We sell oak-toned furniture for family entrance halls and have nothing that seats people, hangs coats and stores bags in one place. We want a hall tree: a bench with open storage under the seat and a tall back with coat hooks and a mirror.

1. Volume is 20,000 a year. Aim for a works cost of 110 euros, packed.
2. It stands within 1,200 mm of wall, reaches no more than 550 mm from the wall, and is at most 2,100 mm high.
3. It weighs no more than 55 kg and ships flat, with no piece over 1,500 mm long. Two adults put it together with a screwdriver and a hammer; drilling the wall is extra.
4. Two adults sit side by side to change shoes, 1,100 N each. Both may lean back at once, each pushing with 410 N at 400 mm above the seat.
5. Under the seat go two bags or boxes, each 350 mm wide, 340 mm high, 380 mm deep and 20 kg.
6. It hangs at least eight garments. Jackets 800 mm long hang clear of the seat. Each hook carries 45 N in use and passes a 135 N proof load anywhere on it.
7. A standing adult with eyes 1,600 mm above the floor sees the whole face in the mirror. The glass takes a 60 N push from a hand, and stays together if broken.
8. It is tied to the wall against tipping, and the tie holds 270 N at the top. Our customers' skirting is 19 mm thick.
9. A 300 N sideways shove at the foot does no damage.
10. Expect wet coats and shoes, and a mopped floor. The look is traditional, in weathered oak with dark metal.

We cut, machine, press, glue and finish wood and board, and we also weld and powder-coat. Our suppliers cover textiles, plastics, castings, pressed metal, timber, sheet materials, glass, upholstery and furniture fittings.

**Design reasoning**

## What sets the height

The bags need 340 mm of clear height. I give them 389 mm. With the base, floor, moulding and seat board, that puts the seat at 522 mm.

An 800 mm jacket then needs its hook at 1,322 mm or higher. I set the hooks at 1,407 mm, which leaves 885 mm above the seat.

To see a face of about 220 mm, a person needs half that height of glass, centred on the eyes: 1,545 to 1,655 mm here. The visible glass runs from 1,465 to 1,742 mm. A top rail and crown close the case at 1,850 mm.

The hard load cases are:

- **Sitting:** 1,100 N in the middle of each half of the seat.
- **Leaning:** 2 × 410 N × 0.4 m = 328 Nm where the back meets the bench, or 164 Nm a post.
- **Hanging:** 135 N at a hook's tip.
- **Pulling and shoving:** 270 N at the top and 300 N at the foot.

## Where to divide it, and what holds the seat up

| Choice | Taken | Rejected, and why |
|---|---|---|
| Uprights | Bench, with a separate back standing on the seat; longest piece 1,280 mm | One upright from floor board to crown: 1,717 mm, over the 1,500 mm limit |
| Under the seat | A divider in the middle; 468 mm spans | One wide space: two sitters would sag a 15 mm seat board about 70 mm over 954 mm |
| Mirror | Above the hooks | Below the hooks: jackets cover it |
| Main material | MDF | Solid oak: too dear for 110 euros. Particleboard: too coarse for the grooves, rebates and profiles |
| Back to bench | Cams, dowels and steel plates | Cams and dowels alone: see below |

With the divider, one sitter gives 1,100 × 468 / 4 = 129 Nm. Over the full 470 mm depth of the 15 mm seat, that is 7.3 MPa. If only half the depth works it is 14.6 MPa, against about 20 MPa for MDF. The board alone would sag about 6 mm; the moulding under its front edge stiffens it.

Each half has a front opening 405 mm wide. With three 60 mm stiles, the case comes to 990 mm wide, and 1,050 mm over the seat.

## Holding the back upright

Each post is an L: an 18 mm side, 92 mm deep, with a 60 mm stile across its front. It stands on the seat above the bench end. When sitters lean back, the post turns about its rear edge.

One cam pin, 46 mm ahead of that edge, would have to hold 164 / 0.046 = 3,570 N. A pin in MDF holds an estimated 600 N. So two steel plates, 16 × 3 mm, pass through slots in the seat at each post and are screwed to the side above and the bench end below.

The front plate is 81 mm ahead of the pivot and takes 164 / 0.081 = 2,020 N, or about 675 N on each of its three screws at either end. The rear plate works when the top is pulled forward.

Two rails, 22 mm thick, lie behind the panels. One ties panels and stiles to the hook rail, the other to the seat. The lower one stops 7 mm short of the sides, because the plates and their screw heads take up 5.9 mm there.

## A panelled look that stays shut

A flat back would be cheaper, but it misses the traditional look. Each of the two panels has a mitred frame 80 mm wide round a flat centre. In solid wood, an 80 mm mitre would move by about 1 mm between dry and damp seasons and open. MDF keeps it closed.

The long frame pieces carry a 4 × 5 mm tongue that slides in the stiles' grooves. The centre has its own tongue, trapped as we glue the frame in the works.

The coves under the seat and the crown share one section, 44 × 33 mm. At that width pine is steady enough, and it comes as long moulding. One front cove, bored for both places, serves seat and crown.

## Glass and hooks

The mirror is 886 × 295 × 3 mm, with safety film. It lies in a rebate 10 mm wide and 4 mm deep all round the back of the frame, and stands on the hook rail. The backer is screwed to the wood, and three foam pads hold the glass forward without hard clamping.

Five double hooks at 168 mm pitch take ten garments. At 100,000 a year, die-cast zinc gives plate, prongs and countersinks in one shot. A wrought hook would need bending and joining.

The prongs are 7.2 mm thick, on a 6.6 mm plate. A hook a sixth smaller, with 6 mm prongs, would reach 220 MPa at the root under the 135 N proof load, about the yield of die-cast zinc.

## Base and wall tie

A closed plinth frame, 65 mm high, sits on seven 5 mm glides, clear of mop water. A centre support runs under the divider. Eight steel angles screw the frame to the floor board.

The strap lies flat on the top, so a pull loads its screw in shear. The screw passes through the top and 27 mm into the cove. The wall end is hidden behind the crown.

With a single hole in the middle there may be no stud behind it, and a case that can't be tied can tip on a child. Studs stand up to 600 mm apart, so the top and front cove have seven strap holes, 100 mm apart, over their middle 600 mm. Some stud is then within 50 mm of a hole, and the strap can slant that far.

## Pieces and how they are made

| Pieces | Material | Process, and what it asks |
|---|---|---|
| Seat, floor, top | 15 mm MDF | Sawn, bored, front and ends rounded; blind holes leave at least 2.5 mm of board; the seat is also slotted for the plates |
| Ends, divider, sides, plinth, support | 18 mm MDF | Sawn and bored; rectangles, few hole sizes |
| Stiles and rails of the face frame | 18 mm MDF | Sawn, bored, front edges eased; grooves and rebates run straight |
| Panel frames | 18 mm MDF | Mitred on the saw, profiled on the router |
| Panel centres | 12 mm MDF | Sawn, rebated to leave the tongue |
| Rails behind the panels | 22 mm MDF | Sawn and bored |
| Bench back, mirror backer | 3 mm MDF | Sawn square and bored |
| Coves | Pine | Mitred from moulding, bored |
| Hooks | Zinc | Hot-chamber die casting; draft and rounded edges |
| Angles, joining plates | DC01 steel | Stamped from strip, zinc plated |

An oak varnish covers the wood, and dark paint the hooks. MDF has no grain, so whether it passes for weathered oak isn't shown; a finish sample must settle that. Only the back rail and backer, which are dry and hidden, stay bare. Cam bores are 15 mm across and 14 mm deep, leaving 4 mm of board.

Bought in are 32 cams with pins, 44 dowels, the screws, glides, mirror, pads, and the strap with its washers and plug.

## Order of assembly

1. Cam the bench stiles to the ends and divider, then screw on the floor.
2. Build the plinth frame, add the glides, and fix it under the floor with the angles.
3. Screw the coves under the seat and lock the seat on the bench.
4. Join the face frame, add the sides and plates, slide in the panels, and screw on the two rear rails.
5. Fit mirror, pads and backer, then the crown.
6. Lower the back on to the seat with its plates through the slots. Lock and screw it.
7. Screw on the bench back, which squares the case, then the hooks.
8. Fix the strap to the wall, then to the nearest strap hole in the top.

## Check against the brief

| Need | Verdict |
|---|---|
| Cost 110 euros | Not costed; materials, work and packing have to be added up before release. MDF, a shared cove section and standard fittings serve it; the varnish works against it |
| Size | Met: 1,050 of 1,200 mm wide, 495 of 550 mm from the wall, 1,857 of 2,100 mm high over the strap's screw |
| 55 kg; 1,500 mm pieces | Met: 48 kg; 1,280 mm |
| Screwdriver and hammer | Met: all holes in the boards come bored, the screws have cross recesses, and the panels come glued |
| Two sitters | To be tested; 7.3 to 14.6 MPa in the seat |
| Both leaning back | To be tested; the plates' screws decide it, and their hold in MDF at 675 N each must be worked out first |
| Bags | Met: 405 × 389 mm openings, 440 mm deep; 20 kg bends the floor about 0.7 mm |
| Garments | Met: ten, with 885 mm above the seat |
| Hook, 45 N | Met: 45 × 41.3 / 36.6 = 51 MPa at the root of the prong, against a yield of about 220 MPa. Zinc creeps under a standing load, but coats hang in the hollow, at 17 MPa |
| Hook, 135 N anywhere | Met: at the tip, 135 × 41.3 / 36.6 = 152 MPa, against a yield of about 220 MPa. In the prong's hollow it is about 50 MPa |
| Face in mirror | Met at 1,600 mm; good for eyes from about 1,520 to 1,685 mm |
| 60 N on the glass; broken glass | To be tested; safety film fitted |
| Wall tie, 270 N | To be tested; the strap is rated at 900 N |
| 19 mm skirting | Met, but only just: the wall lies 25 mm behind the case, and the back sheet with its screw heads takes 5.9 of the 6 mm left. If tolerances use up the last 0.1 mm, the case stands slightly further out and the strap is screwed slightly higher on the wall; the depth limit leaves 55 mm |
| 300 N at the foot | To be tested |
| Wet use | To be tested; the varnish must seal the edges |

I accept these weak spots, all but the last:

- The glass has 2 mm of room at its sides and top, but none at its foot, where it stands on the rail.
- The strap lets the top come forward an estimated 20 to 30 mm before it tightens.
- Its plug suits masonry. On a plasterboard wall the screw must find a stud.
- At 522 mm the seat is too high for most adults to rest their feet flat. The bags leave 49 mm of height to spare, so this stays open: the bench's ends, divider, stiles and back sheet must get shorter.

design.py (build123d, millimetres) builds the pieces and their assembly, and ends with product, the parts list, where each made piece names the folder of its shop programs. Its other words: bodies: what moves as one, the first standing still; joins: how the copies of a body hold; order: each copy with the way it comes from, and how far; carries: the load of its use; yearly: how many are made in a year; spec: the ratings, loads, sizes and flows of such a product.

FILE: design.py
"""Flat-pack hall tree: a bench with two cubbies under a panelled back with five hooks, a mirror and a crown."""
from math import radians, tan

from build123d import *


BOARD, SLAB, EASE = 18, 15, 1.5  # uprights and rails; seat, floor and top; radius of an eased edge
RAIL_T, HARDBOARD = 22, 3  # the rails behind the panels; the backs

# Case: the rear edges lie at y = 0
WIDTH, HEIGHT, BENCH_DEPTH, UPPER_DEPTH = 990, 1850, 440, 110
SEAT_TOP, OVERHANG, STILE = 522, 30, 60
GLIDE_D, GLIDE_H, PLINTH_H, PLINTH_OUT = 16, 5, 65, 13
FLOOR_OUT, FLOOR_ROUND = 9, 8
COVE_H, COVE_OUT, COVE_FOOT, COVE_FILLET, COVE_R = 33, 26, 3, 7, 35
TOP_RAIL, HOOK_RAIL, PANEL_OPENING = 60, 88, 855

SIDE_X, OPENING = (WIDTH - BOARD) / 2, WIDTH - 2 * STILE
INSIDE, STILE_X = WIDTH - 2 * BOARD, (WIDTH - STILE) / 2
END_DEPTH, SIDE_DEPTH = BENCH_DEPTH - BOARD, UPPER_DEPTH - BOARD
PLINTH_TOP = GLIDE_H + PLINTH_H
PLINTH_X, PLINTH_Y = SIDE_X + PLINTH_OUT, END_DEPTH + PLINTH_OUT + BOARD / 2
FRONT_PLINTH_L, SIDE_PLINTH_L = WIDTH + 2 * PLINTH_OUT, END_DEPTH + PLINTH_OUT
REAR_PLINTH_L, SUPPORT_L, SUPPORT_Y = FRONT_PLINTH_L - 2 * BOARD, SIDE_PLINTH_L - BOARD, -(SIDE_PLINTH_L + BOARD) / 2
FLOOR_TOP, SEAT_UNDER, TOP_UNDER = PLINTH_TOP + SLAB, SEAT_TOP - SLAB, HEIGHT - SLAB
END_TOP, POST_TOP = SEAT_UNDER - COVE_H, TOP_UNDER - COVE_H
END_H, POST_H, COVE_W = END_TOP - FLOOR_TOP, POST_TOP - SEAT_TOP, BOARD + COVE_OUT
END_Z, POST_Z, FRAME_Y = FLOOR_TOP + END_H / 2, SEAT_TOP + POST_H / 2, -SIDE_DEPTH - BOARD / 2
PANEL_TOP = SEAT_TOP + PANEL_OPENING
SILL, LINTEL = PANEL_TOP + HOOK_RAIL, POST_TOP - TOP_RAIL
HOOK_RAIL_Z, TOP_RAIL_Z = PANEL_TOP + HOOK_RAIL / 2, LINTEL + TOP_RAIL / 2

# Raised panels; the profile is measured in from the outer edge and down from the face
PANEL_GAP, FRAME_W, FRAME_CHAMFER = 0.5, 80, 10
VALLEY_FROM, VALLEY_W, VALLEY_DEPTH, BEVEL, FIELD_DEPTH = 52, 10, 9, 15, 2
FIELD_T, FIELD_GAP, TONGUE_T, TONGUE_L, GROOVE_PLAY, GROOVE_DEPTH, GROOVE_RUNOUT_R = 12, 0.3, 4, 5, 0.15, 5.5, 20
PANEL_W, PANEL_H = (OPENING - STILE) / 2 - 2 * PANEL_GAP, PANEL_OPENING - 2 * PANEL_GAP
PANEL_X, PANEL_Z = (OPENING + STILE) / 4, SEAT_TOP + PANEL_OPENING / 2
GROOVE_W, GROOVE_Z = TONGUE_T + 2 * GROOVE_PLAY, BOARD / 2 - FIELD_DEPTH - FIELD_T + TONGUE_T / 2
CENTRE_STILE_H, STILE_GROOVE = PANEL_OPENING - PANEL_GAP, (SEAT_TOP - POST_Z, PANEL_TOP - POST_Z)

# The mirror lies in a rebate all round the back of the face frame, and stands on the hook rail
GLASS, GLASS_GAP, REBATE, REBATE_DEPTH, REBATE_R = 3, 2, 10, 4, 5
PAD, PAD_T, PAD_PITCH, BACKER_LAP, SHEET_EDGE = 50, 1.5, 380, 22, 10
LEDGE, REBATE_TOP, GLASS_Y = SILL - REBATE, LINTEL + REBATE, -SIDE_DEPTH - REBATE_DEPTH
GLASS_W, GLASS_H = OPENING + 2 * (REBATE - GLASS_GAP), REBATE_TOP - GLASS_GAP - LEDGE
BACKER_H, MIRROR_Z = REBATE_TOP - LEDGE + 2 * BACKER_LAP, (SILL + LINTEL) / 2
STILE_REBATE = LEDGE - POST_Z, REBATE_TOP - POST_Z

# The rails behind the panels, which end clear of the joining plates, and the bench back
BACK_RAIL, BACK_RAIL_LAP, LOWER_RAIL, END_GAP, BACK_INSET = 130, 33, 80, 7, 2
RAIL_L, RAIL_Y, REAR_Y = INSIDE - 2 * END_GAP, RAIL_T / 2 - SIDE_DEPTH, RAIL_T - SIDE_DEPTH
BACK_W, BACK_H = WIDTH - 2 * BACK_INSET, SEAT_TOP - PLINTH_TOP + 2 * SHEET_EDGE

# Double hooks; heights count from the root of the prongs
HOOKS, HOOK_PITCH, HOOK_Z = 5, 168, 1407
# The casting is drawn small, where its blends close, and scaled up before its holes are cut
HOOK_SCALE, HOOK_HOLES = 1.2, (18.6, 35.4)
HOOK_T, HOOK_EDGE, HOOK_DRAFT = 5.5, 1.5, 3
HOOK_HEAD_R, HOOK_HEAD_Z, HOOK_NECK, HOOK_FOOT_W, HOOK_FOOT, HOOK_FOOT_R, HOOK_FORK = 10.5, 29.5, 18, 20, 5.5, 2, 2
PRONG_D, PRONG_TIP_D, PRONG_ROOT, PRONG_BLEND = 6, 6.6, 5.5, 2
PRONG_R, PRONG_SPLAY, PRONG_DIP, PRONG_RISE = 24, 52, 28, 75
HOOK_PLATE = HOOK_SCALE * HOOK_T  # the plate's thickness at full size

# Fittings: standard 15 mm cams on 34 mm bolts, 8 x 30 dowels, screws and steel strip
CAM_D, CAM_PLAY, CAM_H, CAM_REACH, PIN_PILOT, PIN_THREAD = 15, 0.3, 13.5, 34, 5, 11
DOWEL_D, DOWEL_L, FACE_DEPTH, EDGE_DEPTH, GRID, TIP_ROOM = 8, 30, 12, 19, 32, 0.5
CAM_DEPTH = CAM_H + TIP_ROOM
CLEARANCE, SINK, PILOT, SMALL_CLEARANCE, SMALL_SINK, SMALL_PILOT = 4.5, 8.2, 3, 4, 7.2, 2.5
LONG, SHORT, HOOK_SCREW, PAN_D, PAN_SHORT, PAN_LONG = 45, 35, 20, 3.5, 15, 25
STRIP_W, STRIP_T, ANGLE_LEG, ANGLE_HOLE = 16, 3, 24, 17
PLATE_L, PLATE_HOLES, PLATE_Z, PLATE_SPREAD = 196, (-90, -72, -54, 54, 72, 90), END_TOP + 29, 35
SLOT_W, SLOT_PLAY = 10, 0.5  # where the joining plates pass through the seat
SLOT_X, SLOT_RUN = INSIDE / 2 + SLOT_PLAY - SLOT_W / 2, STRIP_W + 4 * SLOT_PLAY

# Anti-tip strap, to a wall behind 19 mm skirting. It is screwed first to a stud or a plug in masonry, lower on a nearer wall
WALL_Y, WEBBING_W, WEBBING_T, STRAP_DROP, STRAP_END, STRAP_BEND = 25, 25, 1.5, 40, 15, 6
STRAP_SCREW_D, STRAP_SCREW, STRAP_PILOT, WASHER_D, WASHER_BORE, WASHER_T, PLUG_D, PLUG_L = 4.8, 45, 3.5, 15, 5.3, 1.2, 8, 40

X, Y, Z = Vector(1, 0, 0), Vector(0, 1, 0), Vector(0, 0, 1)
HANDS = LEFT, RIGHT = -1, 1
MIDDLE = 0
UPRIGHTS = LEFT, MIDDLE, RIGHT


def at(x, y, z, face, along=None):
    """A place whose own z points along face, and whose own x along along."""
    return Location(Plane((x, y, z), x_dir=along, z_dir=face))


def around(middle, *steps):
    return [middle + way * step for step in steps for way in (-1, 1)]


def inward(hand):
    return -X * (hand or RIGHT)


# Where the boards stand. Each is drawn lying flat about its own middle, its length along x.
PLINTH_Z = GLIDE_H + PLINTH_H / 2
FRONT_PLINTH_AT = at(0, -PLINTH_Y, PLINTH_Z, -Y, X)
SIDE_PLINTH_AT = {h: at(h * PLINTH_X, -SIDE_PLINTH_L / 2, PLINTH_Z, h * X, -Y) for h in HANDS}
REAR_PLINTH_AT = at(0, -BOARD / 2, PLINTH_Z, -Y, X)
SUPPORT_AT = at(0, SUPPORT_Y, PLINTH_Z, X, Y)
FLOOR_AT = at(0, -(BENCH_DEPTH + FLOOR_OUT) / 2, FLOOR_TOP - SLAB / 2, Z, X)
END_AT = {h: at(h * SIDE_X, -END_DEPTH / 2, END_Z, inward(h), Y) for h in HANDS}
DIVIDER_AT = at(0, -END_DEPTH / 2, END_Z + COVE_H / 2, inward(MIDDLE), Y)
BENCH_STILE_AT = {h: at(h * STILE_X, -END_DEPTH - BOARD / 2, END_Z, -Y, Z * (h or 1)) for h in UPRIGHTS}
BACK_AT = at(0, HARDBOARD / 2, (PLINTH_TOP + SEAT_TOP) / 2, -Y, X)
SEAT_AT = at(0, -(BENCH_DEPTH + OVERHANG) / 2, SEAT_TOP - SLAB / 2, Z, X)
TOP_AT = at(0, -(UPPER_DEPTH + OVERHANG) / 2, HEIGHT - SLAB / 2, Z, X)
COVE_UNDER = {BENCH_DEPTH: END_TOP, UPPER_DEPTH: POST_TOP}  # by the depth of the case that the cove crowns
FRONT_COVE_AT = {d: at(0, BOARD - d - COVE_W / 2, z + COVE_H / 2, -Z, X) for d, z in COVE_UNDER.items()}
SIDE_COVE_AT = {(d, h): at(h * (INSIDE + COVE_W) / 2, -(d + COVE_OUT) / 2, z + COVE_H / 2, -Z, h * Y)
                for d, z in COVE_UNDER.items() for h in HANDS}
SIDE_AT = {h: at(h * SIDE_X, -SIDE_DEPTH / 2, POST_Z, inward(h), Z) for h in HANDS}
STILE_AT = {h: at(h * STILE_X, FRAME_Y, POST_Z, -Y, Z) for h in HANDS}
CENTRE_STILE_AT = at(0, FRAME_Y, PANEL_Z + PANEL_GAP / 2, -Y, Z)
HOOK_RAIL_AT, TOP_RAIL_AT = (at(0, FRAME_Y, z, -Y, X) for z in (HOOK_RAIL_Z, TOP_RAIL_Z))
FIELD_AT = [at(h * PANEL_X, FIELD_DEPTH + FIELD_T / 2 - UPPER_DEPTH, PANEL_Z, -Y, Z) for h in HANDS]
LONG_FRAME_AT = [at(x, FRAME_Y, PANEL_Z, -Y, way * Z) for h in HANDS
                 for x, way in zip(around(h * PANEL_X, (PANEL_W - FRAME_W) / 2), (-1, 1))]
SHORT_FRAME_AT = [at(h * PANEL_X, FRAME_Y, z, -Y, way * X) for h in HANDS
                  for z, way in zip(around(PANEL_Z, (PANEL_H - FRAME_W) / 2), (1, -1))]
BACK_RAIL_AT = at(0, RAIL_Y, PANEL_TOP + BACK_RAIL_LAP - BACK_RAIL / 2, Y, X)
LOWER_RAIL_AT = at(0, RAIL_Y, SEAT_TOP + LOWER_RAIL / 2, Y, X)
BACKER_AT = at(0, HARDBOARD / 2 - SIDE_DEPTH, MIRROR_Z, Y, X)
HOOK_AT = [at(p.position.X, -UPPER_DEPTH, HOOK_Z, -Y, X) for p in GridLocations(HOOK_PITCH, 0, HOOKS, 1)]

# Cams and dowels stand on the joint face and point into the edge
END_CAMS_Y, POST_CAM_Y = around(-END_DEPTH / 2, END_DEPTH / 2 - CAM_REACH), -SIDE_DEPTH / 2
END_DOWELS_Y = around(-END_DEPTH / 2, END_DEPTH / 2 - CAM_REACH - GRID)
UPRIGHT_TOP = {LEFT: END_TOP, MIDDLE: SEAT_UNDER, RIGHT: END_TOP}
PLINTH_LOW, PLINTH_HIGH = around(PLINTH_Z, GRID / 2)
TOP_CAM_Z, RAIL_DOWEL = POST_TOP - CAM_REACH, 20
PINS = {
    "support": [at(0, -BOARD, PLINTH_HIGH, -Y, inward(MIDDLE))],
    "rear plinth": [at(h * REAR_PLINTH_L / 2, -BOARD / 2, PLINTH_LOW, inward(h), -Y) for h in HANDS],
    "front plinth": [at(h * PLINTH_X, -SIDE_PLINTH_L, PLINTH_HIGH, Y, inward(h)) for h in UPRIGHTS],
    "bench stiles": [at(h * SIDE_X, -END_DEPTH, z, Y, inward(h)) for h in UPRIGHTS for z in around(END_Z, 4 * GRID)],
    "seat": [at(h * SIDE_X, y, UPRIGHT_TOP[h], -Z, inward(h)) for h in UPRIGHTS for y in END_CAMS_Y],
    "rails": [at(h * OPENING / 2, FRAME_Y, z, inward(h), Y) for h in HANDS for z in (HOOK_RAIL_Z, TOP_CAM_Z)],
    "posts": [at(h * SIDE_X, -SIDE_DEPTH, z, Y, inward(h)) for h in HANDS for z in (POST_Z, *around(POST_Z, 16 * GRID))],
    "crown": [at(h * SIDE_X, POST_CAM_Y, POST_TOP, -Z, inward(h)) for h in HANDS],
    "upper": [at(h * SIDE_X, POST_CAM_Y, SEAT_TOP, Z, inward(h)) for h in HANDS],
}
CAMS = {joint: [p * at(BOARD / 2, 0, CAM_REACH, X, Z) for p in places] for joint, places in PINS.items()}
DOWELS = {
    "support": [at(0, -BOARD, PLINTH_LOW, -Y)],
    "rear plinth": [at(h * REAR_PLINTH_L / 2, -BOARD / 2, PLINTH_HIGH, inward(h)) for h in HANDS],
    "front plinth": [at(h * PLINTH_X, -SIDE_PLINTH_L, PLINTH_LOW, Y) for h in UPRIGHTS],
    "bench stiles": [at(h * SIDE_X, -END_DEPTH, z, Y) for h in UPRIGHTS for z in around(END_Z, 3 * GRID)],
    "floor": [at(h * SIDE_X, y, FLOOR_TOP, Z) for h in UPRIGHTS for y in END_CAMS_Y],
    "seat": [at(h * SIDE_X, y, UPRIGHT_TOP[h], -Z) for h in UPRIGHTS for y in END_DOWELS_Y],
    "centre stile": [at(x, FRAME_Y, PANEL_TOP, -Z) for x in around(0, GRID / 2)],
    "rails": [at(h * OPENING / 2, FRAME_Y, z, inward(h)) for h in HANDS for z in (*around(HOOK_RAIL_Z, RAIL_DOWEL), TOP_CAM_Z + RAIL_DOWEL)],
    "posts": [at(h * SIDE_X, -SIDE_DEPTH, z, Y) for h in HANDS for z in around(POST_Z, 12 * GRID)],
    "crown": [at(h * SIDE_X, y, POST_TOP, -Z) for h in HANDS for y in around(POST_CAM_Y, GRID)],
    "upper": [at(h * SIDE_X, y, SEAT_TOP, Z) for h in HANDS for y in around(POST_CAM_Y, GRID)],
}

# Steel angles hold the plinth frame under the floor, one leg along their own x and one along z
ANGLES = {
    "plinth": [at(x, y, PLINTH_TOP, -Z, way) for y, way in ((-SIDE_PLINTH_L, Y), (-BOARD, -Y)) for x in around(0, 8 * GRID)]
    + [at(h * REAR_PLINTH_L / 2, y, PLINTH_TOP, -Z, inward(h)) for h in HANDS for y in around(SUPPORT_Y, 3 * GRID)],
}

# Plates inside each post tie it to the bench end: the front one against leaning back, the rear one against a pull
PLATES_Y = around(POST_CAM_Y, PLATE_SPREAD)
PLATES = {"upper": [at(h * INSIDE / 2, y, PLATE_Z, inward(h), Z) for h in HANDS for y in PLATES_Y]}

# The strap's two eyes: on the top, over the front cove, and on the wall, hidden behind the crown
EYE_AT = {"top": at(0, FRAME_Y, HEIGHT, Z), "wall": at(0, WALL_Y, HEIGHT - STRAP_DROP, -Y)}
STRAP_HOLES = [at(x, FRAME_Y, HEIGHT, Z) for x in range(-300, 301, 100)]  # the strap takes the one nearest a stud; drawn in the middle

# Glides, two under each side plinth and three under the centre support; the rear ones stand far back, against tipping backward
FEET_Y, SUPPORT_FEET_Y = (-BENCH_DEPTH + 40, -16), (SUPPORT_Y, *around(SUPPORT_Y, SUPPORT_L / 2 - GRID))
GLIDES = {h: [at(h * PLINTH_X, y, GLIDE_H, -Z) for y in (FEET_Y if h else SUPPORT_FEET_Y)] for h in UPRIGHTS}

COVE_SCREWS_X, STILE_SCREW_X = around(0, 2 * GRID, 8 * GRID, 14 * GRID), STILE_X - BOARD / 2
PANEL_SCREWS_Z = around(PANEL_Z, PANEL_H / 2 - (FRAME_CHAMFER + VALLEY_FROM) / 2)
LONG_SCREWS = {
    "floor": [at(h * SIDE_X, y, PLINTH_TOP, -Z) for h in UPRIGHTS for y in around(-END_DEPTH / 2, 4 * GRID)],
    "seat": [at(x, BOARD / 2 - BENCH_DEPTH, END_TOP, -Z) for x in COVE_SCREWS_X]
    + [at(h * SIDE_X, y, END_TOP, -Z) for h in HANDS for y in (-END_DEPTH / 2, *around(-END_DEPTH / 2, 3 * GRID))],
    "crown": [at(x, FRAME_Y, POST_TOP, -Z) for x in COVE_SCREWS_X]
    + [at(h * SIDE_X, y, POST_TOP, -Z) for h in HANDS for y in around(POST_CAM_Y, GRID / 2)],
    "upper": [at(x, RAIL_Y, SEAT_UNDER, -Z) for x in around(0, 2 * GRID, 7 * GRID, 12 * GRID)],  # up into the lower rail
}
SHORT_SCREWS = {
    "rails": [at(x, REAR_Y, z, Y) for z in PANEL_SCREWS_Z for x in (0, *around(0, STILE_SCREW_X, *around(PANEL_X, 3 * GRID)))]
    + [at(x, REAR_Y, PANEL_TOP + BACK_RAIL_LAP / 2, Y) for x in around(0, HOOK_PITCH / 2, 1.5 * HOOK_PITCH)],
}
HOOK_SCREWS = {"hooks": [p * Pos(0, y, HOOK_PLATE) for p in HOOK_AT for y in HOOK_HOLES]}
PAN_SCREWS = {
    "plinth": [p * q for p in ANGLES["plinth"] for q in (at(ANGLE_HOLE, 0, STRIP_T, Z), at(STRIP_T, 0, ANGLE_HOLE, X))],
    "posts": [p * Pos(x, 0, STRIP_T) for p in PLATES["upper"] for x in PLATE_HOLES if x > 0],
    "ends": [p * Pos(x, 0, STRIP_T) for p in PLATES["upper"] for x in PLATE_HOLES if x < 0],
    "backer": [at(x, HARDBOARD - SIDE_DEPTH, z, Y) for x in around(0, 4 * GRID, 11 * GRID) for z in around(MIRROR_Z, BACKER_H / 2 - SHEET_EDGE)]
    + [at(x, HARDBOARD - SIDE_DEPTH, MIRROR_Z, Y) for x in around(0, INSIDE / 2 - BACK_INSET - SHEET_EDGE)],
}
EDGE_SCREWS = {
    "back": [at(h * SIDE_X, HARDBOARD, z, Y) for h in UPRIGHTS for z in around(END_Z, 3 * GRID)]
    + [at(x, HARDBOARD, z - SLAB / 2, Y) for x in around(0, 4 * GRID, 12 * GRID) for z in (FLOOR_TOP, SEAT_TOP)],
}
STRAP_SCREWS = {eye: [p * Pos(Z=WEBBING_T + WASHER_T)] for eye, p in EYE_AT.items()}


def every(fittings):
    return [place for places in fittings.values() for place in places]


# The holes for the fittings: (diameter, depth, countersink), and their mouths, which point out of the board
FLIP = Rot(180, 0, 0)
BORES = [
    ((CAM_D, CAM_DEPTH, 0), every(CAMS)),
    ((DOWEL_D, CAM_REACH, 0), [p * FLIP for p in every(PINS)]),
    ((PIN_PILOT, FACE_DEPTH, 0), every(PINS) + every(GLIDES)),
    ((DOWEL_D, FACE_DEPTH, 0), every(DOWELS)),
    ((DOWEL_D, EDGE_DEPTH, 0), [p * FLIP for p in every(DOWELS)]),
    ((CLEARANCE, SLAB, SINK), LONG_SCREWS["floor"] + LONG_SCREWS["upper"]),
    ((PILOT, LONG - SLAB, 0), [p * Pos(Z=-SLAB) for p in LONG_SCREWS["floor"] + LONG_SCREWS["upper"]]),
    ((CLEARANCE, COVE_H, SINK), LONG_SCREWS["seat"] + LONG_SCREWS["crown"]),
    ((PILOT, LONG - COVE_H + TIP_ROOM, 0), [p * Pos(Z=-COVE_H) for p in LONG_SCREWS["seat"] + LONG_SCREWS["crown"]]),
    ((CLEARANCE, RAIL_T, SINK), every(SHORT_SCREWS)),
    ((PILOT, SHORT - RAIL_T + TIP_ROOM, 0), [p * Pos(Z=-RAIL_T) for p in every(SHORT_SCREWS)]),
    ((SMALL_PILOT, HOOK_SCREW - HOOK_PLATE + TIP_ROOM, 0), [p * Pos(Z=-HOOK_PLATE) for p in every(HOOK_SCREWS)]),
    ((SMALL_PILOT, PAN_SHORT - STRIP_T + TIP_ROOM, 0), [p * Pos(Z=-STRIP_T) for p in every(PAN_SCREWS)]),  # the backer is as thick as the strip
    ((SMALL_CLEARANCE, HARDBOARD, 0), PAN_SCREWS["backer"] + EDGE_SCREWS["back"]),
    ((SMALL_PILOT, PAN_LONG - 1, 0), [p * Pos(Z=-HARDBOARD) for p in EDGE_SCREWS["back"]]),
    ((STRAP_PILOT, SLAB, 0), STRAP_HOLES),
    ((STRAP_PILOT, STRAP_SCREW - WASHER_T - WEBBING_T - SLAB + TIP_ROOM, 0), [p * Pos(Z=-SLAB) for p in STRAP_HOLES]),
]

def bore(board, place):
    """Bores the board that stands at place for each fitting that enters it, so that mating holes line up."""
    box = board.part.bounding_box()
    for (d, depth, sink), mouths in BORES:
        own = [place.inverse() * mouth for mouth in mouths]
        own = [p for p in own if all(a < v < b for a, v, b in zip(box.min, (p * Pos(Z=-1)).position, box.max))]
        if own:
            with Locations(own):
                CounterSinkHole(d / 2, sink / 2, depth, 90) if sink else Hole(d / 2, depth)


def mitre(length, ends, outer, inner_way):
    """Cuts the ends at 45 degrees, from the outer side of the strip toward its inner side."""
    for end in ends:
        split(bisect_by=Plane(end * X * length / 2 - inner_way * outer, z_dir=-end * X - inner_way))


def make_board(length, width, thickness, place):
    with BuildPart() as board:
        Box(length, width, thickness)
        bore(board, place)
    return board.part

def make_rail(length, width, place, grooves=(), rebates=()):
    """A stile or rail with its two front edges eased. Each groove and rebate: (side of the edge, from, to)."""
    with BuildPart() as rail:
        Box(length, width, BOARD)
        fillet(rail.edges().filter_by(Axis.X).group_by(Axis.Z)[-1], EASE)
        for side, start, end in grooves:  # for the panels' tongues
            with BuildSketch(Plane.XY.offset(GROOVE_Z)):
                with Locations(((start + end) / 2, side * (width / 2 - GROOVE_DEPTH + GROOVE_RUNOUT_R))):
                    SlotCenterToCenter(end - start, 2 * GROOVE_RUNOUT_R)
            extrude(amount=GROOVE_W / 2, both=True, mode=Mode.SUBTRACT)
        for side, start, end in rebates:  # for the mirror; the round ends lie beyond its corners
            with BuildSketch(Plane.XY.offset(-BOARD / 2)):
                with Locations(((start + end) / 2, side * width / 2)):
                    RectangleRounded(end - start + 2 * REBATE_R, 2 * REBATE, REBATE_R)
            extrude(amount=REBATE_DEPTH, mode=Mode.SUBTRACT)
        bore(rail, place)
    return rail.part


def make_slab(depth, overhang, radius, place, slots=()):
    """A level board that overhangs the case, rounded along its front and ends."""
    with BuildPart() as slab:
        Box(WIDTH + 2 * overhang, depth + overhang, SLAB)
        fillet(slab.edges().group_by(Axis.Z)[-1].sort_by(Axis.Y)[:3], radius)
        if slots:
            with BuildSketch(), Locations(slots):
                SlotCenterToCenter(SLOT_RUN, SLOT_W, rotation=90)
            extrude(amount=SLAB, both=True, mode=Mode.SUBTRACT)
        bore(slab, place)
    return slab.part


def cove_section():
    """Cove moulding, lying underside up with its hollow toward +y."""
    w, h = COVE_W / 2, COVE_H / 2
    with BuildSketch(Plane.YZ) as section:
        with BuildLine():
            hollow = RadiusArc((BOARD + COVE_FOOT - w, h), (w, COVE_FILLET - h), -COVE_R)
            Polyline(hollow @ 1, (w, -h), (-w, -h), (-w, h), hollow @ 0)
        make_face()
    return section.sketch


def make_cove(length, ends, *places):
    with BuildPart() as cove:
        extrude(cove_section(), amount=length / 2, both=True)
        mitre(length, ends, COVE_W / 2, -Y)
        for place in places:
            bore(cove, place)
    return cove.part


def make_frame(length, place, tongue=False):
    """Panel moulding: chamfer, flat, valley and the bevel that rises to the grooved inner edge at +y."""
    w, t, valley = FRAME_W / 2, BOARD / 2, VALLEY_FROM - FRAME_W / 2
    rise = (FRAME_W - VALLEY_FROM - VALLEY_W) * tan(radians(BEVEL))
    with BuildPart() as frame:
        with BuildSketch(Plane.YZ):
            Polygon((-w, -t), (w, -t), (w, t - VALLEY_DEPTH + rise), (valley + VALLEY_W, t - VALLEY_DEPTH), (valley, t - VALLEY_DEPTH),
                    (valley, t), (FRAME_CHAMFER - w, t), (-w, t - FRAME_CHAMFER), align=None)
            with Locations((w, GROOVE_Z)):
                Rectangle(2 * GROOVE_DEPTH, GROOVE_W, mode=Mode.SUBTRACT)
        extrude(amount=length / 2, both=True)
        mitre(length, HANDS, w, Y)
        if tongue:  # it runs in the stile's groove
            with Locations((0, -w - TONGUE_L / 2, GROOVE_Z)):
                Box(length, TONGUE_L, TONGUE_T)
        bore(frame, place)
    return frame.part


def make_front_plinth():
    return make_board(FRONT_PLINTH_L, PLINTH_H, BOARD, FRONT_PLINTH_AT)


def make_side_plinth(hand):
    return make_board(SIDE_PLINTH_L, PLINTH_H, BOARD, SIDE_PLINTH_AT[hand])


def make_rear_plinth():  # closes the cammed and dowelled plinth frame, and keeps its sides and the centre support upright
    return make_board(REAR_PLINTH_L, PLINTH_H, BOARD, REAR_PLINTH_AT)


def make_support():
    return make_board(SUPPORT_L, PLINTH_H, BOARD, SUPPORT_AT)


def make_floor():
    return make_slab(BENCH_DEPTH, FLOOR_OUT, FLOOR_ROUND, FLOOR_AT)


def make_end(hand):
    return make_board(END_DEPTH, END_H, BOARD, END_AT[hand])


def make_divider():
    return make_board(END_DEPTH, END_H + COVE_H, BOARD, DIVIDER_AT)


def make_bench_stile(upright):
    return make_rail(END_H, STILE, BENCH_STILE_AT[upright])


def make_back():  # screwed to the rear edges, it keeps the bench square
    return make_board(BACK_W, BACK_H, HARDBOARD, BACK_AT)


def seat_slots():
    return [(h * SLOT_X, y - SEAT_AT.position.Y) for h in HANDS for y in PLATES_Y]


def make_seat():
    return make_slab(BENCH_DEPTH, OVERHANG, EASE, SEAT_AT, seat_slots())


def make_top():
    return make_slab(UPPER_DEPTH, OVERHANG, EASE, TOP_AT)


def make_front_cove():
    return make_cove(WIDTH + 2 * COVE_OUT, HANDS, *FRONT_COVE_AT.values())


def make_side_cove(depth, hand):
    return make_cove(depth + COVE_OUT, [-hand], SIDE_COVE_AT[depth, hand])


def make_side(hand):
    return make_board(POST_H, SIDE_DEPTH, BOARD, SIDE_AT[hand])


def make_stile(hand):
    return make_rail(POST_H, STILE, STILE_AT[hand], [(hand, *STILE_GROOVE)], [(hand, *STILE_REBATE)])


def make_centre_stile():
    return make_rail(CENTRE_STILE_H, STILE, CENTRE_STILE_AT, [(h, *around(0, CENTRE_STILE_H / 2)) for h in HANDS])


def make_hook_rail():
    return make_rail(OPENING, HOOK_RAIL, HOOK_RAIL_AT, rebates=[(1, *around(0, OPENING / 2))])


def make_top_rail():
    return make_rail(OPENING, TOP_RAIL, TOP_RAIL_AT, rebates=[(-1, *around(0, OPENING / 2))])


def make_long_frame():
    return make_frame(PANEL_H, LONG_FRAME_AT[0], tongue=True)


def make_short_frame():
    return make_frame(PANEL_W, SHORT_FRAME_AT[0])


def make_field():
    """The flat centre of a raised panel, with a tongue all round."""
    length, width = (size - 2 * (FRAME_W + FIELD_GAP) for size in (PANEL_H, PANEL_W))
    with BuildPart() as field:
        Box(length, width, FIELD_T)
        with BuildSketch(Plane.XY.offset(-FIELD_T / 2)):
            Rectangle(length + 2 * TONGUE_L, width + 2 * TONGUE_L)
        extrude(amount=TONGUE_T)
    return field.part


def make_back_rail():  # ties the panels and stiles to the hook rail
    return make_board(RAIL_L, BACK_RAIL, RAIL_T, BACK_RAIL_AT)


def make_lower_rail():  # ties panels and stiles to the seat
    return make_board(RAIL_L, LOWER_RAIL, RAIL_T, LOWER_RAIL_AT)


def make_backer():
    return make_board(INSIDE - 2 * BACK_INSET, BACKER_H, HARDBOARD, BACKER_AT)


def prong_path(hand, rise=PRONG_RISE):
    """An arc in an upright plane that is splayed from the rail: it dips from the root, then rises to the tip."""
    arc = Edge.make_circle(PRONG_R, start_angle=270 - PRONG_DIP, end_angle=270 + rise)
    return Pos(hand * PRONG_ROOT, 0, HOOK_T / 2) * Rot(Y=hand * PRONG_SPLAY - 90) * Pos(-(arc @ 0)) * arc


def hook_outline():
    """The hook's plate at half its thickness: a round head, a waist, and a foot that forks into the prongs."""
    with BuildSketch(Plane.XY.offset(HOOK_T / 2)) as outline:
        with BuildLine():
            head = CenterArc((0, HOOK_HEAD_Z), HOOK_HEAD_R, -HOOK_NECK, 180 + 2 * HOOK_NECK)
            left = TangentArc(head @ 1, (-HOOK_FOOT_W / 2, -HOOK_FOOT), tangent=head % 1)
            foot = SagittaArc(left @ 1, (HOOK_FOOT_W / 2, -HOOK_FOOT), HOOK_FORK)
            ThreePointArc(foot @ 1, Vector(-(left @ 0.5).X, (left @ 0.5).Y), head @ 0)
        make_face()
        fillet(outline.vertices().group_by(Axis.Y)[0], HOOK_FOOT_R)
    return outline.sketch


def make_hook():
    """Die-cast double hook, its back on z = 0 and y up."""
    with BuildPart() as hook:
        parting = Plane.XY.offset(HOOK_T / 2)
        extrude(hook_outline(), amount=HOOK_T / 2, dir=Z)
        draft(hook.faces().filter_by(Plane.XY, reverse=True), parting, HOOK_DRAFT)
        mirror(about=parting)
        fillet(hook.edges().group_by(Axis.Z)[-1], HOOK_EDGE)
        for hand in HANDS:
            path = prong_path(hand)
            with BuildSketch(Plane(path @ 0, x_dir=(path % 0).cross(Y), z_dir=path % 0)):
                Circle(PRONG_D / 2)
            plate, prong = hook.part, sweep(path=path)
            fillet(new_edges(plate, prong, combined=hook.part), PRONG_BLEND)
            with Locations(Plane(path @ 1, z_dir=path % 1)):
                Sphere(PRONG_TIP_D / 2)
        scale(by=HOOK_SCALE)
        with Locations([(0, y, HOOK_PLATE) for y in HOOK_HOLES]):
            CounterSinkHole(SMALL_CLEARANCE / 2, SMALL_SINK / 2, HOOK_PLATE, 90)
    return hook.part


def make_angle():
    with BuildPart() as angle:
        with BuildSketch(Plane.XZ) as section:
            Polygon((0, 0), (ANGLE_LEG, 0), (ANGLE_LEG, STRIP_T), (STRIP_T, STRIP_T), (STRIP_T, ANGLE_LEG), (0, ANGLE_LEG), align=None)
            fillet(section.vertices().sort_by_distance((0, 0))[1], STRIP_T)
            fillet(section.vertices().sort_by_distance((0, 0))[0], 2 * STRIP_T)
        extrude(amount=STRIP_W / 2, both=True)
        with Locations(at(ANGLE_HOLE, 0, STRIP_T, Z), at(STRIP_T, 0, ANGLE_HOLE, X)):
            Hole(SMALL_CLEARANCE / 2, STRIP_T)
    return angle.part


def make_plate():  # bridges the joint between bench end and post
    with BuildPart() as plate:
        with BuildSketch():
            Rectangle(PLATE_L, STRIP_W)
            with Locations([(x, 0) for x in PLATE_HOLES]):
                Circle(SMALL_CLEARANCE / 2, mode=Mode.SUBTRACT)
        extrude(amount=STRIP_T)
    return plate.part


# Bought parts
def turned(*profile):
    """A round part from its (radius, z) outline."""
    with BuildPart() as part:
        with BuildSketch(Plane.XZ):
            Polygon((0, profile[0][1]), *profile, (0, profile[-1][1]), align=None)
        revolve(axis=Axis.Z)
    return part.part


def recessed(part, place, span, depth):
    """The part with a cross recess for the screwdriver."""
    return part - [place * Rot(Z=turn) * Box(span, span / 4, 2 * depth) for turn in (0, 90)]


def make_wood_screw(d, length):
    return recessed(turned((0.15, -length), (d / 2, 1.2 * d - length), (d / 2, -d / 2), (d, 0)), Pos(), d, d / 3)


def make_pan_screw(d, length):
    r, head, high = d / 2, 0.95 * d, 0.83 * d
    return recessed(turned((r / 5, -length), (r, 0.8 * d - length), (r, 0), (head, 0), (head, 0.48 * d), (0.64 * d, high)), Pos(Z=high), d, 0.4 * d)


def make_pin():
    neck, head = CAM_REACH - 9, CAM_REACH - 3
    return turned((2.4, -PIN_THREAD), (3.15, 2 - PIN_THREAD), (3.15, 0), (3.75, 0), (3.75, neck), (1.75, neck), (1.75, head), (3.25, head), (3.25, CAM_REACH))


def make_cam():  # its eccentric ramp is drawn round
    """Its face on z = 0, drawn locked: the pin's neck lies along -x between its jaws, and the head bears on the inside."""
    with BuildPart() as cam:
        Cylinder((CAM_D - CAM_PLAY) / 2, CAM_H, align=(Align.CENTER, Align.CENTER, Align.MAX))
        with Locations((0, 0, -CAM_H)):
            Cylinder(4.45, 16, mode=Mode.SUBTRACT)
            with Locations((5, 0)):
                Box(10, 7, 16, mode=Mode.SUBTRACT)  # the mouth
        with Locations((0, 3.2, -BOARD / 2)):
            Box(CAM_D + 1, 10, 3.6, mode=Mode.SUBTRACT)  # the slot that the neck runs in
    return recessed(cam.part, Pos(), 7, 2)


def make_dowel():  # its flutes, which grip the bores, are left off
    r, low = DOWEL_D / 2, (EDGE_DEPTH - FACE_DEPTH - DOWEL_L) / 2
    return turned((r - 1, low), (r, low + 1), (r, low + DOWEL_L - 1), (r - 1, low + DOWEL_L))


def make_glide():  # the ribs of its stem, which bite into the bore, are drawn as one plain diameter
    return turned((2, -10), (2.6, -9), (2.6, 0), (GLIDE_D / 2, 0), (GLIDE_D / 2, GLIDE_H / 2), (GLIDE_D / 2 - 2, GLIDE_H))


def make_mirror():
    return Box(GLASS_W, GLASS, GLASS_H)


def make_pad():
    return Box(PAD, PAD_T, PAD)


def make_strap():  # it lies flat on the top, so that its screw is loaded in shear, and hangs down the wall
    front, inner, low = FRAME_Y - STRAP_END, WALL_Y - WEBBING_T, -STRAP_DROP - STRAP_END
    with BuildPart() as strap:
        with BuildSketch(Plane.YZ) as section:
            Polygon((front, 0), (inner, 0), (inner, low), (WALL_Y, low), (WALL_Y, WEBBING_T), (front, WEBBING_T), align=None)
            fillet(section.vertices().sort_by_distance((inner, 0))[0], STRAP_BEND)
            fillet(section.vertices().sort_by_distance((WALL_Y, WEBBING_T))[0], STRAP_BEND + WEBBING_T)
        extrude(amount=WEBBING_W / 2, both=True)
        with Locations([Pos(Z=-HEIGHT) * eye for eye in EYE_AT.values()]):
            Hole(WASHER_BORE / 2, WEBBING_T)
    return strap.part


def make_sleeve(d, bore_d, length):  # a washer or a wall plug
    with BuildPart() as sleeve:
        with BuildSketch():
            Circle(d / 2)
            Circle(bore_d / 2, mode=Mode.SUBTRACT)
        extrude(amount=length)
    return sleeve.part


if __name__ == "__main__":
    front_cove, corner_stile, field = make_front_cove(), make_bench_stile(RIGHT), make_field()
    long_frame, short_frame, hook, angle, plate = make_long_frame(), make_short_frame(), make_hook(), make_angle(), make_plate()
    cam, pin, dowel, glide, pad = make_cam(), make_pin(), make_dowel(), make_glide(), make_pad()
    long_screw, short_screw, hook_screw = make_wood_screw(4, LONG), make_wood_screw(4, SHORT), make_wood_screw(3.5, HOOK_SCREW)
    pan_screw, edge_screw = make_pan_screw(PAN_D, PAN_SHORT), make_pan_screw(PAN_D, PAN_LONG)
    strap_screw, washer = make_pan_screw(STRAP_SCREW_D, STRAP_SCREW), make_sleeve(WASHER_D, WASHER_BORE, WASHER_T)
    assembly = Compound(children=[
        FLOOR_AT * make_floor(),  # Floor-1
        FRONT_PLINTH_AT * make_front_plinth(),  # Front plinth-1
        SIDE_PLINTH_AT[LEFT] * make_side_plinth(LEFT),  # Left plinth-1
        SIDE_PLINTH_AT[RIGHT] * make_side_plinth(RIGHT),  # Right plinth-1
        REAR_PLINTH_AT * make_rear_plinth(),  # Rear plinth-1
        SUPPORT_AT * make_support(),  # Centre support-1
        END_AT[LEFT] * make_end(LEFT),  # Left end-1
        END_AT[RIGHT] * make_end(RIGHT),  # Right end-1
        DIVIDER_AT * make_divider(),  # Divider-1
        *[BENCH_STILE_AT[h] * corner_stile for h in HANDS],  # Corner stile
        BENCH_STILE_AT[MIDDLE] * make_bench_stile(MIDDLE),  # Divider stile-1
        BACK_AT * make_back(),  # Bench back-1
        SEAT_AT * make_seat(),  # Seat-1
        *[place * front_cove for place in FRONT_COVE_AT.values()],  # Front cove
        SIDE_COVE_AT[BENCH_DEPTH, LEFT] * make_side_cove(BENCH_DEPTH, LEFT),  # Left seat cove-1
        SIDE_COVE_AT[BENCH_DEPTH, RIGHT] * make_side_cove(BENCH_DEPTH, RIGHT),  # Right seat cove-1
        SIDE_AT[LEFT] * make_side(LEFT),  # Left side-1
        SIDE_AT[RIGHT] * make_side(RIGHT),  # Right side-1
        STILE_AT[LEFT] * make_stile(LEFT),  # Left stile-1
        STILE_AT[RIGHT] * make_stile(RIGHT),  # Right stile-1
        CENTRE_STILE_AT * make_centre_stile(),  # Centre stile-1
        HOOK_RAIL_AT * make_hook_rail(),  # Hook rail-1
        TOP_RAIL_AT * make_top_rail(),  # Top rail-1
        *[place * field for place in FIELD_AT],  # Panel centre
        *[place * long_frame for place in LONG_FRAME_AT],  # Long panel frame
        *[place * short_frame for place in SHORT_FRAME_AT],  # Short panel frame
        BACK_RAIL_AT * make_back_rail(),  # Back rail-1
        LOWER_RAIL_AT * make_lower_rail(),  # Lower rail-1
        Pos(0, GLASS_Y + GLASS / 2, LEDGE + GLASS_H / 2) * make_mirror(),  # Mirror-1
        *[Pos(x, GLASS_Y + GLASS + PAD_T / 2, MIRROR_Z) * pad for x in (-PAD_PITCH, 0, PAD_PITCH)],  # Foam pad
        BACKER_AT * make_backer(),  # Backer-1
        TOP_AT * make_top(),  # Top-1
        SIDE_COVE_AT[UPPER_DEPTH, LEFT] * make_side_cove(UPPER_DEPTH, LEFT),  # Left crown return-1
        SIDE_COVE_AT[UPPER_DEPTH, RIGHT] * make_side_cove(UPPER_DEPTH, RIGHT),  # Right crown return-1
        *[place * hook for place in HOOK_AT],  # Hook
        *[place * angle for place in every(ANGLES)],  # Angle
        *[place * plate for place in every(PLATES)],  # Joining plate

        *[place * cam for place in every(CAMS)],  # Cam
        *[place * pin for place in every(PINS)],  # Cam pin
        *[place * dowel for place in every(DOWELS)],  # Dowel

        *[place * long_screw for place in every(LONG_SCREWS)],  # Long screw
        *[place * short_screw for place in every(SHORT_SCREWS)],  # Short screw
        *[place * hook_screw for place in every(HOOK_SCREWS)],  # Hook screw
        *[place * pan_screw for place in every(PAN_SCREWS)],  # Pan screw
        *[place * edge_screw for place in every(EDGE_SCREWS)],  # Edge screw
        *[place * glide for place in every(GLIDES)],  # Glide
        Pos(Z=HEIGHT) * make_strap(),  # Strap-1
        *[place * Pos(Z=WEBBING_T) * washer for place in EYE_AT.values()],  # Washer
        *[place * strap_screw for place in every(STRAP_SCREWS)],  # Strap screw
        EYE_AT["wall"] * FLIP * make_sleeve(PLUG_D, STRAP_PILOT, PLUG_L),  # Wall plug-1
    ])

FITTINGS = {"Cam": CAMS, "Cam pin": PINS, "Dowel": DOWELS, "Angle": ANGLES, "Joining plate": PLATES, "Glide": GLIDES, "Long screw": LONG_SCREWS,
            "Short screw": SHORT_SCREWS, "Hook screw": HOOK_SCREWS, "Pan screw": PAN_SCREWS, "Edge screw": EDGE_SCREWS, "Strap screw": STRAP_SCREWS}
BOARDS = ["Floor", "Front plinth", "Left plinth", "Right plinth", "Rear plinth", "Centre support", "Left end", "Right end", "Divider",
          "Corner stile", "Divider stile", "Bench back", "Seat", "Left side", "Right side", "Left stile", "Right stile", "Centre stile",
          "Hook rail", "Top rail", "Panel centre", "Long panel frame", "Short panel frame", "Lower rail", "Top"]
COVES = ["Front cove", "Left seat cove", "Right seat cove", "Left crown return", "Right crown return"]
BARE = ["Back rail", "Backer"]  # dry and out of sight
OAK = "#8f7a62 oak"


def copies(piece, count):
    return [f"{piece}-{n + 1}" for n in range(count)]


def put(way, *names, travel=100):
    return {"put": list(names), "from": list(way), "travel": travel}


def facing(place):
    return tuple(round(v) for v in Plane(place).z_dir)


def members(piece, joint):
    return [(f"{piece}-{n}", place) for n, place in enumerate(every(FITTINGS[piece]), 1) if any(place is p for p in FITTINGS[piece][joint])]


def fit(piece, joint, flip=Rot()):
    """The steps that put one joint's fittings in: one for each side that they come from."""
    sides = {}
    for name, place in members(piece, joint):
        sides.setdefault(facing(place * flip), []).append(name)
    return [put(side, *names) for side, names in sides.items()]


def pins(joint):
    return fit("Cam pin", joint) + fit("Dowel", joint)


def pinned(board, joint, n):
    """A board that is given its side's pins and dowels before it is offered up."""
    return {"group": board.lower(), "steps": [{"put": [f"{board}-1"]}, fit("Cam pin", joint)[n], fit("Dowel", joint)[n]]}


def lock(joint):
    """Each cam drops over its pin's head and is given half a turn."""
    return [{**put(facing(place), name), "turn": {"at": list(place.position), "axis": facing(place), "angle": 180}}
            for name, place in members("Cam", joint)]


def panel(n):
    return {"group": f"panel {n}", "steps": [
        {"put": [f"Panel centre-{n}"]}, put(-X, f"Long panel frame-{2 * n - 1}"), put(-Z, f"Short panel frame-{2 * n - 1}"),
        put(Z, f"Short panel frame-{2 * n}"), put(X, f"Long panel frame-{2 * n}")]}


product = {
    "name": "Hall tree with two-cubby bench",
    "yearly": 20000,
    "pieces": {
        **{name: {"folder": name.lower().replace(" ", "_"), "material": material, "finish": finish}
           for names, material, finish in ((BOARDS, "MDF", OAK), (COVES, "pine", OAK), (BARE, "MDF", "MDF")) for name in names},
        "Hook": {"folder": "hook", "material": "zinc", "finish": "#2e2a27 paint"},
        "Angle": {"folder": "angle", "material": "steel DC01", "finish": "zinc steel"},
        "Joining plate": {"folder": "joining_plate", "material": "steel DC01", "finish": "zinc steel"},
        "Mirror": {"bought": f"mirror glass {GLASS_W} x {GLASS_H} x {GLASS}, ground edges, safety film", "material": "glass", "finish": "chrome", "grams": 1950},
        "Foam pad": {"bought": "double-sided foam mirror pad 50 x 50 x 1.5", "material": "foam", "finish": "white foam", "grams": 0.3},
        "Cam": {"bought": "furniture cam lock 15 mm for 18 mm board", "material": "zinc", "finish": "zinc steel", "grams": 7},
        "Cam pin": {"bought": "cam lock connecting bolt 34 mm for 5 mm holes", "material": "steel", "finish": "zinc steel", "grams": 11,
                    "threads": [{"male": True, "d": 6.3, "pitch": -2.2, "from": [0, 0, 0], "to": [0, 0, -PIN_THREAD]}]},
        "Dowel": {"bought": "fluted beech dowel 8 x 30", "material": "beech", "finish": "beech", "grams": 1},
        "Long screw": {"bought": f"WOOD 4x{LONG}"},
        "Short screw": {"bought": f"WOOD 4x{SHORT}"},
        "Hook screw": {"bought": f"WOOD 3.5x{HOOK_SCREW}", "finish": "blackened steel"},
        "Pan screw": {"bought": f"TAPPING {PAN_D}x{PAN_SHORT}"},
        "Edge screw": {"bought": f"TAPPING {PAN_D}x{PAN_LONG}"},
        "Strap screw": {"bought": f"TAPPING {STRAP_SCREW_D}x{STRAP_SCREW}"},
        "Glide": {"bought": f"furniture glide {GLIDE_D} x {GLIDE_H} with ribbed 5 mm stem", "material": "PA6", "finish": "black plastic", "grams": 1},
        "Strap": {"bought": f"furniture anti-tip strap, {WEBBING_W} mm nylon webbing with two eyelets, 900 N", "material": "fabric", "finish": "black fabric", "grams": 6},
        "Washer": {"bought": "large washer ISO 7093 M5", "material": "steel", "finish": "zinc steel", "grams": 1.5},
        "Wall plug": {"bought": f"nylon wall plug {PLUG_D} x {PLUG_L}", "material": "PA6", "finish": "grey plastic", "grams": 1.5},
    },
    "bodies": {"frame": ["Floor-1"]},
    "joins": [
        *[[name, board, "press"] for h, board in zip(UPRIGHTS, ("Left plinth-1", "Centre support-1", "Right plinth-1")) for name, _ in members("Glide", h)],
        *[[f"Panel centre-{n // 2 + 1}", f"{size} panel frame-{n + 1}", "glue"] for size in ("Long", "Short") for n in range(4)],
        *[[f"Long panel frame-{n + a}", f"Short panel frame-{n + b}", "glue"] for n in (1, 3) for a in (0, 1) for b in (0, 1)],
        *[[name, other, "glue"] for name in copies("Foam pad", 3) for other in ("Mirror-1", "Backer-1")],  # self-adhesive
    ],
    "order": [
        {"put": [*copies("Corner stile", 2), "Divider stile-1"]}, *pins("bench stiles"),
        put(Y, "Left end-1", "Divider-1", "Right end-1"), *lock("bench stiles"),
        *fit("Dowel", "floor", FLIP), put(-Z, "Floor-1"), *fit("Long screw", "floor"),
        {"group": "plinth", "steps": [
            {"put": ["Rear plinth-1"]}, *pins("support"), put(-Y, "Centre support-1"), *lock("support"),
            pinned("Left plinth", "rear plinth", 0), put(-X, "@left plinth"), pinned("Right plinth", "rear plinth", 1), put(X, "@right plinth"),
            *lock("rear plinth"), pinned("Front plinth", "front plinth", 0), put(-Y, "@front plinth"), *lock("front plinth"),
            put(-Z, *copies("Glide", len(every(GLIDES))))]},
        put(-Z, "@plinth"), *fit("Angle", "plinth"), *fit("Pan screw", "plinth"),
        {"group": "seat", "steps": [
            {"put": ["Seat-1"]}, put(-Z, "Front cove-1"), put(-Z, "Left seat cove-1", "Right seat cove-1"),
            *fit("Long screw", "seat"), *pins("seat")]},
        put(Z, "@seat"), *lock("seat"),
        {"group": "upper", "steps": [
            {"put": ["Hook rail-1", "Top rail-1"]}, *fit("Dowel", "centre stile"), put(-Z, "Centre stile-1"),
            pinned("Left stile", "rails", 0), put(-X, "@left stile"), pinned("Right stile", "rails", 1), put(X, "@right stile"), *lock("rails"),
            *pins("posts"), put(Y, "Left side-1", "Right side-1"), *lock("posts"), *fit("Joining plate", "upper"), *fit("Pan screw", "posts"),
            panel(1), put(-Z, "@panel 1", travel=POST_H), panel(2), put(-Z, "@panel 2", travel=POST_H),
            put(Y, "Back rail-1", "Lower rail-1"), *fit("Short screw", "rails"),
            put(Y, "Mirror-1"), put(Y, *copies("Foam pad", 3)), put(Y, "Backer-1"), *fit("Pan screw", "backer"),
            {"group": "crown", "steps": [
                {"put": ["Top-1"]}, put(-Z, "Front cove-2"), put(-Z, "Left crown return-1", "Right crown return-1"),
                *fit("Long screw", "crown"), *pins("crown")]},
            put(Z, "@crown"), *lock("crown")]},
        *pins("upper"), put(Z, "@upper", travel=PLATE_L), *lock("upper"), *fit("Long screw", "upper"), *fit("Pan screw", "ends"),
        put(Y, "Bench back-1"), *fit("Edge screw", "back"), put(-Y, *copies("Hook", HOOKS)), *fit("Hook screw", "hooks"),
        {"group": "strap", "steps": [{"put": ["Wall plug-1"]}, put(-Y, "Strap-1"), put(-Y, "Washer-2"), *fit("Strap screw", "wall")]},
        put(Z, "@strap"), put(Z, "Washer-1"), *fit("Strap screw", "top"),
    ],
    # Two sitters of 1100 N, 1.2 kPa on the cubby floors, and 45 N on each hook
    "carries": [{"on": ["Seat-1"], "newtons": 2200}, {"on": ["Floor-1"], "newtons": 480},
                {"on": copies("Hook", HOOKS), "newtons": 45 * HOOKS}],
    # A sitter leans on the back 400 above the seat; the pull on the tip restraint; a shove at a side plinth's foot
    "spec": {"size": [WIDTH + 2 * OVERHANG, BENCH_DEPTH + OVERHANG + WALL_Y + PLUG_L, HEIGHT], "grams": 48000, "loads": [
        {"on": "Centre stile-1", "newtons": 410, "way": [0, 1, 0], "at": [0, -UPPER_DEPTH, SEAT_TOP + 400]},
        {"on": "Strap screw-1", "newtons": 270, "way": [0, 1, 0], "at": [0, FRAME_Y, HEIGHT]},
        {"on": "Right plinth-1", "newtons": 300, "way": [-1, 0, 0], "at": [PLINTH_X, SUPPORT_Y, GLIDE_H]}]},
}
